We keep getting asked for a small 12 V DC gear motor by people who build door locks, dispensers, blinds and little robots. They want one they can bolt on and forget. I see 200,000 a year, and it has to cost us no more than $9 to make, motor included. At the shaft they need at least 0.08 N m at 45 to 70 rpm, in both directions. Much of this ends up in bedrooms and offices, dry and indoors, so it should run quietly.

Their brackets and hubs already exist. The bracket is 2 mm sheet with a centre hole that takes a 10 mm boss, and three M2 screws on a 15 mm circle, which reach 3 mm into our face. The hubs are 8 mm long and bored 4 mm, with a set screw on a flat that leaves 3.5 mm. The shaft sits in the middle and ends 13 to 16 mm in front of the mounting face. Everything behind that face has to slide into a 22 mm round tube and take no more than 60 mm of it, solder tabs included.

Belts and latches pull on the hub, so allow 20 N sideways at its middle and 15 N along the shaft, either way. Things will jam. The customer's driver cuts the current after a moment, but until then the gears must stand the motor stalled at full voltage. Lock people also care about slack: no more than 2 degrees of free turn at the shaft, and no more than 0.05 mm of wobble at the hub.

---

**What the motor leaves for the gears to do**

A 22 mm tube suits the common 130-size brushed motor: 20 mm across, 15 mm over its flats and 25 mm long. At 200,000 a year it is bought finished. I specify a 12 V winding that gives 1.5 mN m at 7,000 rpm and runs free at 9,000. On a straight torque line it stalls at 1.5 × 9,000 / 2,000 = 6.8 mN m.

The speed band asks for a ratio of roughly 100 to 155. At 125:1 and an assumed 60% efficiency, the shaft gives 1.5 × 125 × 0.6 = 112 N mm at 56 rpm. Stalled, it gives about 500 N mm, and that sizes the gears.

**Three planetary stages on one axis**

The shaft has to sit in the middle. A plain spur train could do that, but inside 20 mm a central wheel with a 3 mm pinion beside it has a radius of 7 mm at most. At stall, one tooth then carries 500 / 7 = 71 N, and the mesh pushes the output shaft sideways. With three planets on a 4.5 mm radius, each pin takes 500 / (3 × 4.5) = 37 N, about half of it at each mesh, and the side forces cancel.

Two stages would need 11.2:1 each. A 12-tooth sun would then need a ring of 122 teeth, at module 0.12 in this bore. Three stages of 5:1 work with module 0.3: suns of 12 teeth, planets of 18, and a ring of 48. Sun and ring add up to 60, which divides by three, so the planets space evenly. Twelve teeth at 20° would be undercut, so the suns are shifted by +0.3 and the planets by −0.3.

**Quiet at the fast end, strong at the slow end**

The first planets spin fastest and carry least, so they are acetal. At stall each sees 6.8 / (3 × 1.8) = 1.3 N. On 1.8 mm of face, with a form factor of about 0.25, that is 9 MPa at the tooth root. Acetal in the second stage would see about 44 MPa with perfect sharing, and would break if one planet carried the load alone. The second and third stages therefore use hardened steel planets of the same shape. In the last stage, 18.5 N on 1.9 mm of face gives about 130 MPa, or 390 MPa if one planet bears everything.

To help the planets share, each sun carrier floats. A 1.45 mm pip on its nose sits in a 1.55 mm socket in the next carrier or the shaft.

**Two degrees of slack**

Each mesh has 0.06 mm of backlash. The first two stages run on moulded posts with 0.10 mm of play, which is cheap, and their slack is divided by 25 and 5 before it reaches the shaft. Moulded posts in the last stage too would bring the total to 2.5°. So the last planets run on ground 2 mm needle rollers with 0.03 mm of play, pressed into the output carrier. The last stage then gives 0.09 / 4.5 rad = 1.15°, and the other two add 0.41° and 0.08°: 1.6° in all.

**Holding the shaft**

The side load acts 10.5 mm in front of the mounting face. An oil-filled bronze bush, 8 mm long and flush with the front of the boss, puts its middle 12.5 mm behind that load. Between its end chamfers 7.6 mm of it bears, so the edge load is 20/7.6 + 6 × 250/7.6² = 28.6 N/mm, or 7.2 MPa on a 4 mm bore. A 6 mm bush would see 12 MPa, above the 10 MPa or so that I allow.

Two miniature ball bearings would wobble less, but the price speaks against them. An E-clip in front of the bush and a shim behind it hold the shaft endways. The shaft is hardened stainless steel, ground to between 3.990 and 4.000 mm and drawn at 3.99 mm. The mandrel leaves the bushes at 4.000 to 4.012 mm. Both are sorted into three classes, with limits at 3.994 and 3.998 mm for the shafts and at 4.004 and 4.008 mm for the bushes, so the play stays between 0.006 and 0.014 mm.

**A cup closed at the front, an adapter at the back**

The housing is one cup: boss, front wall, ring teeth and a rear skirt. A separate ring and front flange would add a joint that has to carry the full output torque. With the front closed, no screwdriver can reach the motor's own screws through the gears. So a zinc adapter is screwed to the motor first, and its spigot then slides into the skirt. Four countersunk M2 screws go in radially, and their heads stay inside the 20 mm outline.

The adapter has notches for the motor screws' heads, and planets would catch on them. A 0.3 mm spring-steel washer covers them, keyed in the housing by two flats.

**Processes at 200,000 a year**

- **Housing:** metal injection moulded in case-hardening steel, left unhardened. Cutting 9.3 mm of internal teeth down a blind cup would be slow. Moulding asks for even walls, so pockets core out the front wall, and for a little draft: 20 mm at the rear falls to 19.9 mm at the nose. The seats for bush and spigot are cut in one chucking.
- **Steel planets and carriers:** also moulded. Each sun carrier is one piece with its sun and posts, so nothing is pressed into it and all of it can be hardened. The output carrier has press fits, and its flatted hole could not be ground true after case hardening. So it is moulded in 17-4PH stainless steel, its holes are sized soft, and ageing at about 480 °C then hardens it and shrinks them by only some 0.002 mm. Its pins are pressed in with 0.01 mm, which stresses the holes to 195,000 × 0.01 / 2 = 975 MPa, below the yield of about 1,090 MPa; 0.02 mm would pass it. On the 4 mm shaft the fit is 0.01 to 0.02 mm, for 975 MPa at most. Another 0.001 mm on a pin or 0.002 mm on the shaft nearly reaches yield, so the holes' limits must be worked out with the shrinkage counted.
- **First planets:** injection moulded.
- **Adapter:** die cast; spigot and pilot bore are then turned together, so that the pinion runs true.
- **Pinion:** turned and hobbed from brass bar.
- **Shaft:** turned, milled, hardened, ground and sorted.
- **Washer:** blanked from strip.
- **Bought:** motor, bush, rollers, shim, clip and screws.

**Building it from the front backwards**

1. Press the bush into the housing on a sizing mandrel, and gauge its bore.
2. Press the three rollers into the output carrier and the carrier onto a shaft of the bore's class. Add a shim picked to the bush's length.
3. Pass the shaft through the bush from the rear and snap on the clip.
4. With the mouth up, drop in steel planets, sun carrier, steel planets, sun carrier and acetal planets, with grease. Lay in the washer.
5. Press the pinion flush with the motor shaft's end, then screw the adapter to the motor.
6. Turn the pinion into mesh, push the spigot home and drive the four radial screws.

**Check against the brief**

- **22 mm tube:** met; 20 mm at the widest.
- **60 mm behind the face:** met; 22 + 2 + 25 + 4.2 for the tabs = 53.2 mm.
- **Bracket:** met; 10 mm boss, 2 mm high, and three M2 threads 3.5 mm deep on a 15 mm circle.
- **Hub and shaft end:** met; the flat is 8 mm long and leaves 3.5 mm, and the shaft ends at 14.5 mm.
- **Torque and speed:** to be tested. The sum gives 0.11 N m at 56 rpm, and about 0.09 N m with the full side load rubbing in the bush at a friction of 0.1. It rests on the assumed efficiency and on the motor's torque, which must be written into the purchase order. The teeth are symmetrical, for both directions; the order must also ask for neutral brush timing.
- **20 N sideways:** met; 7.2 MPa in the bush, and 20 N × 8.5 mm / 3.2 mm³ = 53 MPa of bending at the clip groove. Even a notch factor of 4 makes that 212 MPa, where hardened 420 steel stands some 500 MPa.
- **15 N endways:** to be tested. Pushed in, the clip bears on the bush, which only its press fit holds in the housing. Pulled out, the load also rests on the carrier's press fit on the shaft.
- **Stall:** to be tested. The hardened gears see about 390 MPa even with one planet loaded, and their core yields at about 600 MPa. But the ring is soft. The output carrier's two flats would bear about 228 MPa if its press fit carried nothing. Running at full speed into a rigid stop is not covered: the rotor's inertia could send about 2 N m through the gears, an estimate still to be tested. Things will jam in motion, and this blow would put 4 × 228 = 912 MPa on those flats if the press fit carried nothing. That is too much for soft steel, so the output carrier is hardened, to yield at about 1,090 MPa. The test must show whether the ring needs hardening too, and whether the acetal planets outlast the blow: it puts 4 × 9 = 36 MPa on them if they share it, but 108 MPa, more than acetal bears, if one takes it alone. A lone steel planet in the last stage would see 4 × 390 = 1,560 MPa, also too much. So the sharing must be proven, or the blow cut by a sprung stop or a slower approach, which the buyer must be asked for.
- **Slack of 2°:** 1.6° at nominal sizes; to be tested on moulded gears.
- **Wobble of 0.05 mm at the hub:** met when new. The sorted pairs have at most 0.014 mm of play, which becomes 0.014 × 12.5 / 3.8 = 0.046 mm at the hub. An unsorted shaft with 0.03 mm of play would wobble by 0.10 mm, and would need a bush about 27 mm long, which would break the length limit. Sorting keeps the plain bush but adds the price of measuring. Wear is to be tested: the loosest pairs reach the limit after 0.001 mm of it. So the bush must grow: 12 mm would leave 0.006 mm for wear and take 57.2 mm behind the face. It isn't in the model yet.
- **Quiet running:** to be tested; the acetal planets serve it.
- **Bolt on and forget:** not shown; the buyer must name the hours of running, and brushes, bush and clip be tested for them.
- **$9:** not costed; quotes for all pieces must be summed before release. The moulded ring teeth, the one-piece sun carriers and the plain bush serve it.

Two more trade-offs: the clip rubs directly on the bronze, and there is no seal, only grease behind blind mounting holes, which suits dry rooms.

design.py (build123d, millimetres) builds the pieces and their assembly, and ends with product, the parts list, where each made piece names the folder of its shop programs. Its other words: bodies: what moves as one, the first standing still; joins: how the copies of a body hold; joints: a tree, each at 0 in the pose drawn; couples: gears, screws, belts and cables; order: each copy with the way it comes from, and how far; show: about six seconds of the product at work; stands: false if it is held, hung or bolted down; mounted: what a wall, door or bench holds; planet: wheels on a carrier; yearly: how many are made in a year; spec: the ratings, loads, sizes and flows of such a product.

FILE: design.py
"""20 mm gear motor: a bought 130-size DC motor on a three-stage planetary gearbox.

12 V: 1.5 mN m at 7000 rpm, through 125:1 at 60% efficiency, gives 0.11 N m at 56 rpm.
Stalled it gives 0.5 N m, which the gears must stand until the customer's driver cuts the current; this is still to be tested.
Each piece turns about its own z. Stations (_Z) run from the mounting face toward the shaft's end.
"""
from math import acos, cos, degrees, pi, radians, tan

from build123d import *


# Gear train, packed with grease
MODULE, PRESSURE_ANGLE = 0.3, 20
SUN_TEETH, PLANET_TEETH, RING_TEETH = 12, 18, 48
SHIFT = 0.3  # plus on the suns, minus on planets and ring
THINNING = 0.03  # off each tooth: half the backlash of a mesh
STAGES, PLANETS = 3, 3
STAGE_RATIO = 1 + RING_TEETH / SUN_TEETH
ORBIT_R = MODULE * (SUN_TEETH + PLANET_TEETH) / 2
SUN_D = MODULE * (SUN_TEETH + 2 + 2 * SHIFT)
PLANET_W, SIDE_PLAY = 2, 0.1
PLANET_BORE, POST_D = 2.03, 1.93  # the sun carriers' posts run as moulded
GATE_R, DIMPLE_D, DIMPLE_H = 1.65, 0.8, 0.35  # a dimple in line with a tooth sinks each planet's gate under its face
PIN_D, PIN_L, PIN_CHAMFER = 2, 4.5, 0.15  # ground rollers carry the last planets
CARRIER_D, CARRIER_T, OUTPUT_T = 13.2, 1.2, 2.4
THRUST_D, THRUST_H = 2.6, 0.15  # a boss on each carrier's sun keeps the next planets free
PIP_D, PIP_H, SOCKET_D, SOCKET_H = 1.45, 0.9, 1.55, 1.1  # the pip on that boss floats in a socket of the next carrier or the shaft
TOOTH_LEAD = 0.15
PINION_L, PINION_GAP = 3, 0.3  # the gap to the first carrier is set with the rotor pulled forward

# Fits, on a diameter
RUNNING, PRESS = 0.03, 0.02
BUSH_PLAY = 0.01  # shafts of 3.990 to 4.000 are sorted to the sized bushes, for 0.006 to 0.014
HARD_PRESS = 0.01  # in the output carrier, which is aged before its pins and shaft go in
PIN_HOLE = PIN_D - HARD_PRESS

# Housing
BODY_D, HOUSING_L, BOSS_D, BOSS_H = 20, 22, 10, 2
NOSE_D, NOSE_R, BOSS_R = 19.9, 0.5, 0.3  # the outside narrows a little toward the nose, for draft
FRONT_WALL, ROOM_D, ROOM_H = 5.7, 13.8, 2.6  # with plain room behind it for the output carrier
POCKET_R, POCKET_W, POCKET_H, POCKET_ARC = 5.9, 1.8, 3, 75  # core out the front wall between the mounting holes
RING_TIP_D = 13.9  # short teeth, which clear the planets' roots
SKIRT_BORE, SKIRT_L, LEAD_IN = 17, 4.1, 0.3
M2, M2_PITCH, M2_CORE, M2_CLEAR = 2, 0.4, 1.6, 2.2
MOUNTS, MOUNT_PCD, MOUNT_ANGLE, MOUNT_CSK = 3, 15, 15, 2.4
MOUNT_THREAD, MOUNT_DRILL = 3.5, 4.7  # depths
SCREWS, SCREW_ANGLE, SCREW_EDGE, SCREW_CSK = 4, 45, 2.2, 3.5

SHAFT_D, SHAFT_OUT, SHAFT_CHAMFER = 4, 14.5, 0.3
OVER_FLAT, FLAT_L, FLAT_ANGLE = 3.5, 8, 210
TAIL_FLATS, TAIL_CHAMFER = 3, 0.5  # two flats drive the output carrier
JOURNAL_D = SHAFT_D - BUSH_PLAY
FLAT_X = OVER_FLAT - JOURNAL_D / 2
GROOVE_D, GROOVE_W = 3.2, 0.65  # for an E-clip DIN 6799 3.2
SHIM_PLAY = 0.1  # the shim is picked to the bush's measured length, for 0.05 to 0.2 of end play in all

# Adapter and wear washer
RIM_T = 2
SPIGOT_D, SPIGOT_L = SKIRT_BORE - 0.05, 4
PILOT_D = 6.2  # centres the 130 motor's boss
NOTCH_W, DRAFT, ROOT_R = 4.6, 2, 0.3  # notches between the spigot's lugs take the motor screws' heads
WASHER_D, WASHER_BORE, WASHER_T = 16.3, 5, 0.3
WASHER_FLATS, WASHER_PLAY = 15.2, 0.2  # its flats key it in a recess of the housing

# Bought parts
CLIP_D, CLIP_T, CLIP_GAP, CLIP_MOUTH, CLIP_ANGLE = 7, 0.6, 2.7, 5.2, 70
BUSH_D, BUSH_L, BUSH_CHAMFER = 7, 8, 0.2
SHIM_D, SHIM_BORE, SHIM_T = 8, 4.06, 0.2
SCREW_L, SCREW_HEAD, SCREW_RIM = 6, 3, 0.1
CROSS_SPAN, CROSS_W, CROSS_DEPTH, CROSS_ANGLE = 2.1, 0.5, 1, 20
PAN_D, PAN_H, MOTOR_SCREW_L = 4, 1.6, 3.5
CAN_D, CAN_FLATS, CAN_L, CAN_WALL = 20, 15, 25, 0.5
CAN_NOSE_R, CAN_CORNER_R = 0.9, 1.1
CAP_L, TONGUE_W, TONGUE_L, TONGUE_SUNK = 3, 10.5, 1.2, 0.15
VENT_W, VENT_L, VENT_BACK = 2.2, 2, 2.4
MAGNET_W, MAGNET_T, MAGNET_L, MAGNET_BACK = 10, 2, 16, 1.3
TAB_W, TAB_T, TAB_L, TAB_EYE, TAB_AT = 1.7, 0.3, 4.2, 0.8, (1, 8)
SLEEVE = (1.2, 2.1, 1.5)  # round the foot of each tab
MOTOR_BOSS_D, MOTOR_BOSS_H = 6.15, 1.7
ROTOR_D, ROTOR_REAR = 2, 27.2  # the shaft's rear end stands out of the cap
PINION_BORE = ROTOR_D - PRESS
MOTOR_SCREW_R, MOTOR_SCREW_ANGLES = 6.15, (90, 270)
MOTOR_THREAD, WINDING_GAP = 1.5, 3  # tapped through collars drawn in the can's front, clear of the windings

# Stations
BUSH_Z = BOSS_H - BUSH_L
SHIM_Z = BUSH_Z - SHIM_PLAY - SHIM_T
OUTPUT_Z = SHIM_Z - OUTPUT_T
STAGE_L = CARRIER_T + PLANET_W + 2 * SIDE_PLAY
CARRIER_Z = [OUTPUT_Z - STAGE_L * k for k in reversed(range(STAGES))]  # rear faces, first stage first
PLANET_Z = [z - SIDE_PLAY - PLANET_W for z in CARRIER_Z]
PINION_Z = CARRIER_Z[0] - PINION_GAP - PINION_L
SCREW_Z = SCREW_EDGE - HOUSING_L
RING_Z = SKIRT_L + WASHER_T - HOUSING_L  # where the ring's teeth begin
MOTOR_Z = -HOUSING_L - RIM_T
ROTOR_OUT = PINION_Z + PINION_L - MOTOR_Z  # the shaft is ordered to end flush with the pinion
HEAD_R = (BODY_D - SCREW_CSK + SCREW_HEAD) / 2 + SCREW_RIM  # top of the sunk screws' heads

UP = (Align.CENTER, Align.CENTER, Align.MIN)
DOWN = (Align.CENTER, Align.CENTER, Align.MAX)


def polar(r, angle):
    return Vector(r, 0).rotate(Axis.Z, angle)


def screw_planes(r, z):
    """One plane for each housing screw, facing outward at radius r."""
    ways = [polar(1, SCREW_ANGLE + k * 360 / SCREWS) for k in range(SCREWS)]
    return [Plane(way * r + Vector(0, 0, z), x_dir=(0, 0, 1), z_dir=way) for way in ways]


def gear_outline(teeth, shift, thinning=THINNING, addendum=1, dedendum=1.4, foot=0.5):
    """Involute spur gear with a tooth on +x. The flanks end `foot` modules above the round root."""
    pitch_r, alpha, step = MODULE * teeth / 2, radians(PRESSURE_ANGLE), 360 / teeth
    tip_r, root_r = pitch_r + MODULE * (shift + addendum), pitch_r + MODULE * (shift - dedendum)
    foot_r, thickness = root_r + foot * MODULE, MODULE * (pi / 2 + 2 * shift * tan(alpha)) - thinning

    def half_angle(r):
        slope = acos(min(1, pitch_r * cos(alpha) / r))
        return degrees(thickness / (2 * pitch_r) + tan(alpha) - alpha - tan(slope) + slope)

    radii = [foot_r + (tip_r - foot_r) * k / 4 for k in range(5)]
    with BuildSketch() as outline:
        with BuildLine():
            for a in (k * step for k in range(teeth)):
                rise = Spline([polar(r, a - half_angle(r)) for r in radii])
                fall = Spline([polar(r, a + half_angle(r)) for r in reversed(radii)])
                ThreePointArc(rise @ 1, polar(tip_r, a), fall @ 0)
                ThreePointArc(fall @ 1, polar(root_r, a + step / 2), polar(foot_r, a + step - half_angle(foot_r)))
        make_face()
    return outline.sketch


def ring_outline():
    """The room inside the ring gear."""
    depth = (RING_TEETH - RING_TIP_D / MODULE) / 2 - SHIFT
    return gear_outline(RING_TEETH, -SHIFT, -THINNING, addendum=1.35, dedendum=depth, foot=0.1)


def flatted(d, over_flats, play=0):
    """A circle with flats toward +x and -x, `play` larger on both sizes."""
    with BuildSketch() as outline:
        Circle((d + play) / 2)
        Rectangle(over_flats + play, 2 * d, mode=Mode.INTERSECT)
    return outline.sketch


def housing_cup(stock=0):
    """The cup as moulded, with `stock` on its rim and in the seats of bush and spigot."""
    with BuildPart() as cup:
        Cone(BODY_D / 2, NOSE_D / 2, HOUSING_L + stock, align=DOWN)
        fillet(cup.edges().sort_by(Axis.Z)[-1], NOSE_R)
        Cylinder(BOSS_D / 2, BOSS_H, align=UP)
        fillet(cup.edges().sort_by(Axis.Z)[-1], BOSS_R)
        Hole(BUSH_D / 2 - stock)
        for bore, z in ((SKIRT_BORE - 2 * stock, SKIRT_L - HOUSING_L), (ROOM_D, -FRONT_WALL)):
            with Locations((0, 0, z)):
                Cylinder(bore / 2, HOUSING_L, align=DOWN, mode=Mode.SUBTRACT)
        for outline, z in ((flatted(WASHER_D, WASHER_FLATS, WASHER_PLAY), RING_Z), (ring_outline(), -FRONT_WALL - ROOM_H)):
            extrude(Pos(0, 0, z) * outline, HOUSING_L, dir=(0, 0, -1), mode=Mode.SUBTRACT)
        with Locations((0, 0, RING_Z)):  # lead-in for the planets
            Cone(RING_TIP_D / 2 + LEAD_IN, ROOM_D / 2, (RING_TIP_D - ROOM_D) / 2 + LEAD_IN, align=UP, mode=Mode.SUBTRACT)
        with BuildSketch(Plane.XY.offset(-FRONT_WALL)):
            with PolarLocations(0, MOUNTS, MOUNT_ANGLE + 180 / MOUNTS):
                SlotArc(CenterArc((0, 0), POCKET_R, -POCKET_ARC / 2, POCKET_ARC, mode=Mode.PRIVATE), POCKET_W)
        extrude(amount=POCKET_H, taper=DRAFT, mode=Mode.SUBTRACT)
    return cup.part


def make_housing():
    with BuildPart() as housing:
        add(housing_cup())
        chamfer(housing.edges().group_by(Axis.Z)[0].sort_by(SortBy.RADIUS)[0], LEAD_IN)
        with PolarLocations(MOUNT_PCD / 2, MOUNTS, MOUNT_ANGLE):  # tapped M2, for the user's bracket
            CounterSinkHole(M2 / 2, MOUNT_CSK / 2, MOUNT_THREAD, 90)
            Hole(M2_CORE / 2, MOUNT_DRILL)
        with Locations(*screw_planes(BODY_D / 2, SCREW_Z)):
            CounterSinkHole(M2_CLEAR / 2, SCREW_CSK / 2, BODY_D / 4, 90)
    return housing.part


def adapter_body(stock=0):
    """Rim and spigot, with `stock` and draft on the faces that are turned. The rim's front is z = 0."""
    taper = DRAFT if stock else 0
    with BuildPart() as body:
        with BuildSketch():
            Circle(SPIGOT_D / 2 + stock)
        extrude(amount=SPIGOT_L, taper=taper)
        if not stock:
            chamfer(body.edges().sort_by(Axis.Z)[-1], LEAD_IN)
        with BuildSketch():
            with PolarLocations(MOTOR_SCREW_R + NOTCH_W / 2, SCREWS):
                SlotCenterToCenter(NOTCH_W, NOTCH_W)
        extrude(amount=SPIGOT_L, taper=-DRAFT, mode=Mode.SUBTRACT)
        Cylinder(BODY_D / 2, RIM_T, align=DOWN)
        fillet(body.faces().filter_by(Plane.XY).sort_by(Axis.Z)[1].inner_wires()[0].edges(), ROOT_R)
        with BuildSketch(Plane.XY.offset(SPIGOT_L)):
            Circle(PILOT_D / 2 - stock / 2)
        extrude(amount=-SPIGOT_L - RIM_T, taper=taper, mode=Mode.SUBTRACT)
    return body.part


def make_adapter():
    with BuildPart() as adapter:
        add(adapter_body())
        with Locations([polar(MOTOR_SCREW_R, a) for a in MOTOR_SCREW_ANGLES]):
            Hole(M2_CLEAR / 2, RIM_T)
        with Locations(*screw_planes(SPIGOT_D / 2, SCREW_EDGE)):  # tapped M2
            Hole(M2 / 2, SPIGOT_D / 2 - M2)
    return adapter.part


def make_pinion():
    with BuildPart() as pinion:
        Cylinder(SUN_D / 2, PINION_L, align=UP)
        chamfer(pinion.edges().sort_by(Axis.Z)[-1], TOOTH_LEAD)
        extrude(gear_outline(SUN_TEETH, SHIFT, addendum=1.1, dedendum=1.25, foot=0.1), PINION_L, mode=Mode.INTERSECT)
        Hole(PINION_BORE / 2)
    return pinion.part


def make_planet(bore=PLANET_BORE):
    with BuildPart() as planet:
        extrude(gear_outline(PLANET_TEETH, -SHIFT), PLANET_W)
        Hole(bore / 2)
        with Locations((GATE_R, 0, PLANET_W)):
            Hole(DIMPLE_D / 2, DIMPLE_H)
    return planet.part


def make_first_planet():  # acetal, for quiet running
    return make_planet()


def make_sun_carrier():
    """Three posts behind the plate; sun, thrust boss and pip in front."""
    with BuildPart() as carrier:
        with Locations((0, 0, CARRIER_T)):
            Cylinder(SUN_D / 2, PLANET_W, align=UP)
        chamfer(carrier.edges().sort_by(Axis.Z)[-1], TOOTH_LEAD)
        with BuildSketch(Plane.XY.offset(CARRIER_T)):
            add(gear_outline(SUN_TEETH, SHIFT, addendum=1.1), rotation=180 / SUN_TEETH)
        extrude(amount=PLANET_W, mode=Mode.INTERSECT)
        Cylinder(CARRIER_D / 2, CARRIER_T, align=UP)
        with Locations((0, 0, CARRIER_T + PLANET_W)):
            Cylinder(THRUST_D / 2, THRUST_H, align=UP)
            Cylinder(PIP_D / 2, THRUST_H + PIP_H, align=UP)
        with PolarLocations(ORBIT_R, PLANETS):
            Cylinder(POST_D / 2, PLANET_W, align=DOWN)
        levels = carrier.edges().group_by(Axis.Z)
        chamfer(levels[0] + levels[-1], PIN_CHAMFER)
        Cylinder(SOCKET_D / 2, SOCKET_H, align=UP, mode=Mode.SUBTRACT)
    return carrier.part


def make_output_carrier(under=HARD_PRESS, pin_hole=PIN_HOLE):
    with BuildPart() as carrier:
        Cylinder(CARRIER_D / 2, OUTPUT_T, align=UP)
        extrude(flatted(JOURNAL_D, TAIL_FLATS, -under), OUTPUT_T, mode=Mode.SUBTRACT)
        with PolarLocations(ORBIT_R, PLANETS):
            Hole(pin_hole / 2)
    return carrier.part


def make_output_shaft():
    """z = 0 lies in the mounting face; the outer flat faces +x."""
    beside = (Align.MIN, Align.CENTER, Align.MIN)
    with BuildPart() as shaft:
        with Locations((0, 0, OUTPUT_Z)):
            Cylinder(JOURNAL_D / 2, SHAFT_OUT - OUTPUT_Z, align=UP)
        chamfer(shaft.edges().sort_by(Axis.Z)[-1], SHAFT_CHAMFER)
        chamfer(shaft.edges().sort_by(Axis.Z)[0], TAIL_CHAMFER)
        with BuildSketch(Plane.XY.offset(BOSS_H)):
            Circle(SHAFT_D)
            Circle(GROOVE_D / 2, mode=Mode.SUBTRACT)
        extrude(amount=GROOVE_W, mode=Mode.SUBTRACT)
        with Locations((FLAT_X, 0, SHAFT_OUT - FLAT_L)):
            Box(SHAFT_D, SHAFT_D, FLAT_L, align=beside, mode=Mode.SUBTRACT)
        with Locations((0, 0, OUTPUT_Z)):
            Cylinder(SOCKET_D / 2, SOCKET_H, align=UP, mode=Mode.SUBTRACT)
            with PolarLocations(TAIL_FLATS / 2, 2):
                Box(SHAFT_D, SHAFT_D, OUTPUT_T, align=beside, mode=Mode.SUBTRACT)
    return shaft.part


def plain_ring(outer, bore, height, edge=0):
    with BuildPart() as ring:
        Cylinder(outer / 2, height, align=UP)
        Hole(bore / 2)
        if edge:
            chamfer(ring.edges().filter_by(GeomType.CIRCLE), edge)
    return ring.part


def make_wear_washer():
    with BuildPart() as washer:
        extrude(flatted(WASHER_D, WASHER_FLATS), WASHER_T)
        Hole(WASHER_BORE / 2)
    return washer.part


# Bought parts
def make_bush():
    """Sold with a bore of 4 E7 (0.02 over), for an H7 seat. The press closes the bore to 4 H7 on a sizing mandrel."""
    return plain_ring(BUSH_D + PRESS, SHAFT_D, BUSH_L, BUSH_CHAMFER)


def make_shim():
    return plain_ring(SHIM_D, SHIM_BORE, SHIM_T)


def make_pin():
    with BuildPart() as pin:
        Cylinder(PIN_D / 2, PIN_L, align=UP)
        chamfer(pin.edges().filter_by(GeomType.CIRCLE), PIN_CHAMFER)
    return pin.part


def make_clip():
    """E-clip with three lugs, open toward +x."""
    r, gap, mouth = CLIP_D / 2, CLIP_GAP / 2, CLIP_MOUTH / 2
    with BuildPart() as clip:
        with BuildSketch():
            Circle(r)
            Circle(GROOVE_D / 2, mode=Mode.SUBTRACT)
            Polygon((0, -gap), (gap, -gap), (r, -mouth), (r, mouth), (gap, gap), (0, gap), align=None, mode=Mode.SUBTRACT)
            for start in (100, 215):
                SlotArc(CenterArc((0, 0), r / 2, start, 45, mode=Mode.PRIVATE), 1, mode=Mode.SUBTRACT)
        extrude(amount=CLIP_T)
    return clip.part


def cross_recess(top):
    with BuildPart() as recess:
        with Locations((0, 0, top)):
            Cone(CROSS_W * 0.6, CROSS_SPAN / 2, CROSS_DEPTH, align=DOWN)
        with BuildSketch(Plane.XY.offset(top)):
            Rectangle(2 * CROSS_SPAN, CROSS_W)
            Rectangle(CROSS_W, 2 * CROSS_SPAN)
            RegularPolygon(CROSS_W * 1.3, 4)
        extrude(amount=-CROSS_DEPTH, mode=Mode.INTERSECT)
    return recess.part


def make_housing_screw():
    """Countersunk; z = 0 is the top of the head."""
    with BuildPart() as screw:
        Cylinder(M2 / 2, SCREW_L, align=DOWN)
        Cylinder(SCREW_HEAD / 2, SCREW_RIM, align=DOWN)
        with Locations((0, 0, -SCREW_RIM)):
            Cone(M2 / 2, SCREW_HEAD / 2, (SCREW_HEAD - M2) / 2, align=DOWN)
        add(cross_recess(0), mode=Mode.SUBTRACT)
    return screw.part


def make_motor_screw():
    with BuildPart() as screw:
        Cylinder(PAN_D / 2, PAN_H, align=UP)
        fillet(screw.edges().sort_by(Axis.Z)[-1], PAN_H / 2)
        Cylinder(M2 / 2, MOTOR_SCREW_L, align=DOWN)
        add(cross_recess(PAN_H), mode=Mode.SUBTRACT)
    return screw.part


def can_outline(inset=0):
    with BuildSketch() as outline:
        Circle(CAN_D / 2 - inset)
        Rectangle(CAN_FLATS - 2 * inset, 2 * CAN_D, mode=Mode.INTERSECT)
        fillet(outline.vertices(), CAN_CORNER_R - inset)
    return outline.sketch


def tongues():
    with BuildSketch() as cross:
        Rectangle(TONGUE_W, 2 * CAN_D)
        Rectangle(2 * CAN_D, TONGUE_W)
    return cross.sketch


def make_motor_magnet():
    with BuildPart() as magnet:
        with BuildSketch(Plane.XY.offset(-MAGNET_BACK)):
            Circle(CAN_D / 2 - CAN_WALL)
            Circle(CAN_D / 2 - CAN_WALL - MAGNET_T, mode=Mode.SUBTRACT)
            Rectangle(MAGNET_W, CAN_D, align=(Align.CENTER, Align.MIN), mode=Mode.INTERSECT)
        extrude(amount=-MAGNET_L)
    return magnet.part


def make_motor_can():
    """z = 0 is the can's front. Its rear rim is notched for the end cap's tongues."""
    with BuildPart() as can:
        extrude(can_outline(), -CAN_L)
        fillet(can.edges().group_by(Axis.Z)[-1], CAN_NOSE_R)
        Cylinder(MOTOR_BOSS_D / 2, MOTOR_BOSS_H, align=UP)
        Hole((ROTOR_D + RUNNING) / 2)
        with Locations([polar(MOTOR_SCREW_R, a) for a in MOTOR_SCREW_ANGLES]):
            Hole(M2 / 2, WINDING_GAP)
        with Locations((0, 0, -VENT_BACK)), PolarLocations(CAN_D / 2, 2, 90):
            Box(MAGNET_T, VENT_W, VENT_L, mode=Mode.SUBTRACT)
        with PolarLocations(0, 2):
            add(make_motor_magnet(), mode=Mode.SUBTRACT)
        for outline, depth in ((can_outline(CAN_WALL), CAP_L), (tongues(), TONGUE_L)):
            extrude(Pos(0, 0, -CAN_L) * outline, depth, mode=Mode.SUBTRACT)
    return can.part


def make_motor_cap():
    """z = 0 is the motor's rear."""
    with BuildPart() as cap:
        extrude(tongues() & can_outline(TONGUE_SUNK), TONGUE_L)
        extrude(can_outline(CAN_WALL), CAP_L)
        Cylinder(MOTOR_BOSS_D / 2, MOTOR_BOSS_H, align=DOWN)  # rear bearing
        Hole((ROTOR_D + RUNNING) / 2)
        with Locations(Vector(TAB_AT), -Vector(TAB_AT)):
            Box(*SLEEVE, align=DOWN)
            Box(TAB_T, TAB_W, TAB_L, align=DOWN, mode=Mode.SUBTRACT)
    return cap.part


def make_motor_tab():
    with BuildPart() as tab:
        with BuildSketch(Plane.YZ):
            Rectangle(TAB_W, TAB_L - TAB_W / 2, align=(Align.CENTER, Align.MAX))
            with Locations((0, TAB_W / 2 - TAB_L)):
                Circle(TAB_W / 2)
                Circle(TAB_EYE / 2, mode=Mode.SUBTRACT)
        extrude(amount=TAB_T / 2, both=True)
    return tab.part


def make_motor_shaft():
    """Its rear end stands on the anvil while the pinion is pressed on."""
    with BuildPart() as shaft:
        with Locations((0, 0, -ROTOR_REAR)):
            Cylinder(ROTOR_D / 2, ROTOR_REAR + ROTOR_OUT, align=UP)
        chamfer(shaft.edges().sort_by(Axis.Z)[-1], LEAD_IN)
    return shaft.part


LYING = Plane((0, 0, BODY_D / 2), x_dir=(0, 1, 0), z_dir=(1, 0, 0)).location


def at(z, angle=0):
    return LYING * Pos(0, 0, z) * Rot(0, 0, angle)

def orbit(z):
    return [at(z, FLAT_ANGLE) * place for place in PolarLocations(ORBIT_R, PLANETS).local_locations]

if __name__ == "__main__":
    planet, first_planet, carrier, pin = make_planet(), make_first_planet(), make_sun_carrier(), make_pin()
    screw, motor_screw, magnet, tab = make_housing_screw(), make_motor_screw(), make_motor_magnet(), make_motor_tab()
    assembly = Compound(children=[
        at(0) * make_housing(),  # Housing-1
        at(BUSH_Z) * make_bush(),  # Bush-1
        at(0, FLAT_ANGLE) * make_output_shaft(),  # Output shaft-1
        at(BOSS_H + GROOVE_W - CLIP_T, CLIP_ANGLE) * make_clip(),  # E-clip-1
        at(SHIM_Z) * make_shim(),  # Shim-1
        at(OUTPUT_Z, FLAT_ANGLE) * make_output_carrier(),  # Output carrier-1
        *[at(z, FLAT_ANGLE) * carrier for z in CARRIER_Z[:-1]],  # Sun carrier
        *[place * pin for place in orbit(SHIM_Z - PIN_L)],  # Pin
        *[place * first_planet for place in orbit(PLANET_Z[0])],  # First planet
        *[place * planet for z in PLANET_Z[1:] for place in orbit(z)],  # Planet
        at(SPIGOT_L - HOUSING_L) * make_wear_washer(),  # Wear washer-1
        at(-HOUSING_L) * make_adapter(),  # Adapter-1
        *[LYING * seat.location * Rot(0, 0, CROSS_ANGLE) * screw for seat in screw_planes(HEAD_R, SCREW_Z)],  # Housing screw
        *[at(-HOUSING_L, a) * Pos(MOTOR_SCREW_R, 0) * motor_screw for a in MOTOR_SCREW_ANGLES],  # Motor screw
        at(PINION_Z, FLAT_ANGLE + 180 / SUN_TEETH) * make_pinion(),  # Pinion-1
        at(MOTOR_Z) * make_motor_shaft(),  # Motor shaft-1
        at(MOTOR_Z) * make_motor_can(),  # Motor can-1
        *[at(MOTOR_Z, a) * magnet for a in (0, 180)],  # Motor magnet
        at(MOTOR_Z - CAN_L) * make_motor_cap(),  # Motor cap-1
        *[at(MOTOR_Z - CAN_L, a) * Pos(*TAB_AT) * tab for a in (0, 180)],  # Motor tab
    ])

MOTOR = "small brushed DC motor 130 with tapped face, 12 V, 9000 rpm"
RATIO = STAGE_RATIO ** STAGES
MOTOR_TORQUE, RATED_TORQUE, STALL_TORQUE = 1.5, 110, 500  # N mm
FRONT, REAR = [1, 0, 0], [-1, 0, 0]
SHAFTS = ["motor", "first carrier", "second carrier", "output"]
SUNS = ["Pinion-1", "Sun carrier-1", "Sun carrier-2"]
WHEELS = [[f"{name}-{first + k}" for k in range(PLANETS)] for name, first in (("First planet", 1), ("Planet", 1), ("Planet", 1 + PLANETS))]
PINS = [f"Pin-{k + 1}" for k in range(PLANETS)]
SPIN = (1 / STAGE_RATIO - 1) * SUN_TEETH / PLANET_TEETH  # turns of a planet on its pin for one turn of its sun


def body_of(copy):
    return copy.lower().replace("-", " ")


def hinge(name, on, place):
    return {"name": name, "type": "hinge", "on": on, "moves": name, "at": list(place.position), "axis": FRONT}


product = {
    "name": "20 mm planetary gear motor",
    "yearly": 200000,
    "pieces": {
        "Adapter": {"folder": "adapter", "material": "zinc", "finish": "nickel"},
        "Pinion": {"folder": "pinion", "material": "brass C360", "finish": "brass"},
        "First planet": {"folder": "first_planet", "material": "acetal (POM)", "finish": "white plastic"},
        "Housing": {"folder": "housing", "material": "case-hardening steel 16MnCr5", "finish": "blackened steel"},
        "Planet": {"folder": "planet", "material": "case-hardening steel 16MnCr5", "finish": "dark grey steel"},
        "Sun carrier": {"folder": "sun_carrier", "material": "case-hardening steel 16MnCr5", "finish": "steel"},
        "Output carrier": {"folder": "output_carrier", "material": "stainless steel 17-4PH", "finish": "stainless steel"},
        "Output shaft": {"folder": "output_shaft", "material": "stainless steel 420", "finish": "stainless steel"},
        "Wear washer": {"folder": "wear_washer", "material": "spring steel", "finish": "steel"},
        "Bush": {"bought": "sintered bronze bush 4 x 7 x 8, bore E7 before pressing", "material": "sintered bronze SINT-A50, oil-soaked", "finish": "bronze, brass-coloured"},
        "Shim": {"bought": "shim ring 4 x 8 x 0.2, steel, DIN 988", "material": "steel", "finish": "steel"},
        "Pin": {"bought": "needle roller 2 x 4.5, hardened and ground, gauge 0/-2 um", "material": "hardened steel", "finish": "steel"},
        "E-clip": {"bought": "DIN6799 3.2", "finish": "blackened steel"},
        "Housing screw": {"bought": "countersunk cross-recess screw M2x6, small head 3, with locking patch", "material": "steel", "finish": "nickel",
                          "threads": [{"male": True, "d": M2, "pitch": M2_PITCH, "from": [0, 0, -CROSS_DEPTH], "to": [0, 0, -SCREW_L]}]},
        "Motor screw": {"bought": "pan-head cross-recess screw M2x3.5, with locking patch", "material": "steel", "finish": "zinc steel",
                        "threads": [{"male": True, "d": M2, "pitch": M2_PITCH, "from": [0, 0, 0], "to": [0, 0, -MOTOR_SCREW_L]}]},
        "Motor can": {"bought": MOTOR, "material": "steel", "finish": "zinc steel", "grams": 13,
                      "threads": [{"male": False, "d": M2, "pitch": M2_PITCH, "from": [0, y, 0], "to": [0, y, -MOTOR_THREAD]}
                                  for y in (MOTOR_SCREW_R, -MOTOR_SCREW_R)]},
        "Motor magnet": {"bought": MOTOR, "material": "ferrite", "finish": "black", "grams": 1.6},
        "Motor cap": {"bought": MOTOR, "material": "PA6", "finish": "light grey plastic", "grams": 1},
        "Motor tab": {"bought": MOTOR, "material": "brass", "finish": "copper", "grams": 0.02},
        "Motor shaft": {"bought": MOTOR, "material": "steel", "finish": "steel", "grams": 0.9},
    },
    "bodies": {
        "frame": ["Housing-1"],
        "motor": ["Motor shaft-1", "Pinion-1"],
        "first carrier": [SUNS[1]],
        "second carrier": [SUNS[2]],
        "output": ["Output carrier-1", *PINS, "Output shaft-1", "E-clip-1", "Shim-1"],  # the shim is free on the shaft
        **{body_of(wheel): [wheel] for stage in WHEELS for wheel in stage},
    },
    "joins": [
        ["Bush-1", "Housing-1", "press"], ["Pinion-1", "Motor shaft-1", "press"],
        ["Output carrier-1", "Output shaft-1", "press"], ["E-clip-1", "Output shaft-1", "snap"],
        *[[pin, "Output carrier-1", "press"] for pin in PINS],
    ],
    "joints": [  # each sun carrier is centred by its pip, the second in the shaft and the first in the second
        *[hinge(name, "frame", at(z)) for name, z in zip(SHAFTS, (MOTOR_Z, *CARRIER_Z[:-1], 0))],
        *[hinge(body_of(wheel), SHAFTS[s + 1], place) for s in range(STAGES) for wheel, place in zip(WHEELS[s], orbit(PLANET_Z[s] + PLANET_W / 2))],
    ],
    "couples": [
        *[{"follows": body_of(wheel), "drive": SHAFTS[s], "ratio": SPIN, "between": [wheel, SUNS[s]], "planet": True}
          for s in range(STAGES) for wheel in WHEELS[s]],
        *[{"follows": SHAFTS[s + 1], "drive": body_of(WHEELS[s][0]), "ratio": -PLANET_TEETH / RING_TEETH, "between": [WHEELS[s][0], "Housing-1"], "planet": True}
          for s in range(STAGES)],
    ],
    "order": [
        {"put": ["Housing-1"]},
        {"put": ["Bush-1"], "from": FRONT, "travel": 10},  # on the sizing mandrel, flush with the boss
        {"group": "output set", "steps": [
            {"put": ["Output carrier-1"]},
            {"put": PINS, "from": REAR, "travel": 4},  # down to the anvil, flush with the front
            {"put": ["Output shaft-1"], "from": FRONT, "travel": 6},
            {"put": ["Shim-1"], "from": FRONT, "travel": 20}]},
        {"put": ["@output set"], "from": REAR, "travel": 40},
        {"put": ["E-clip-1"], "from": list(Plane(at(0, CLIP_ANGLE)).x_dir * -1), "travel": 8},
        *[step for s in (2, 1) for step in (
            {"put": WHEELS[s], "from": REAR, "travel": 20},
            {"put": [SUNS[s]], "from": REAR, "travel": 20})],
        {"put": WHEELS[0], "from": REAR, "travel": 10},
        {"put": ["Wear washer-1"], "from": REAR, "travel": 8},
        {"group": "drive", "steps": [
            {"put": ["Motor can-1", "Motor magnet-1", "Motor magnet-2", "Motor cap-1", "Motor tab-1", "Motor tab-2", "Motor shaft-1"]},
            {"put": ["Pinion-1"], "from": FRONT, "travel": 6},
            {"put": ["Adapter-1"], "from": FRONT, "travel": 12},
            {"put": ["Motor screw-1", "Motor screw-2"], "from": FRONT, "travel": 10}]},
        {"put": ["@drive"], "from": REAR, "travel": 12},
        *[{"put": [f"Housing screw-{k + 1}"], "from": [0, seat.z_dir.X, seat.z_dir.Y], "travel": 8} for k, seat in enumerate(screw_planes(HEAD_R, SCREW_Z))],
    ],
    "show": [{"move": {"motor": 360 * RATIO}, "seconds": 6, "steady": True}],
    "stands": False,
    "mounted": ["Housing-1"],
    "spec": {
        "size": [SHAFT_OUT - MOTOR_Z + CAN_L + TAB_L, BODY_D, BODY_D], "grams": 65, "volts": 12, "watts": 2,
        "mates": [["Housing-1", "PCD 15"], ["Housing-1", "M2"]],
        "work": [{"drive": "motor", "by": "motor", "out": "output", "travel": 360 / RATIO, "newtons": RATED_TORQUE, "rated": MOTOR_TORQUE}],
        "loads": [{"joint": "output", "newton_metres": STALL_TORQUE / 1000},
                  {"on": "Output shaft-1", "newtons": 20, "way": [0, 0, -1], "at": list(at(SHAFT_OUT - FLAT_L / 2).position)},
                  *[{"on": "Output shaft-1", "newtons": 15, "way": way, "at": list(at(SHAFT_OUT).position)} for way in (FRONT, REAR)]],
    },
}
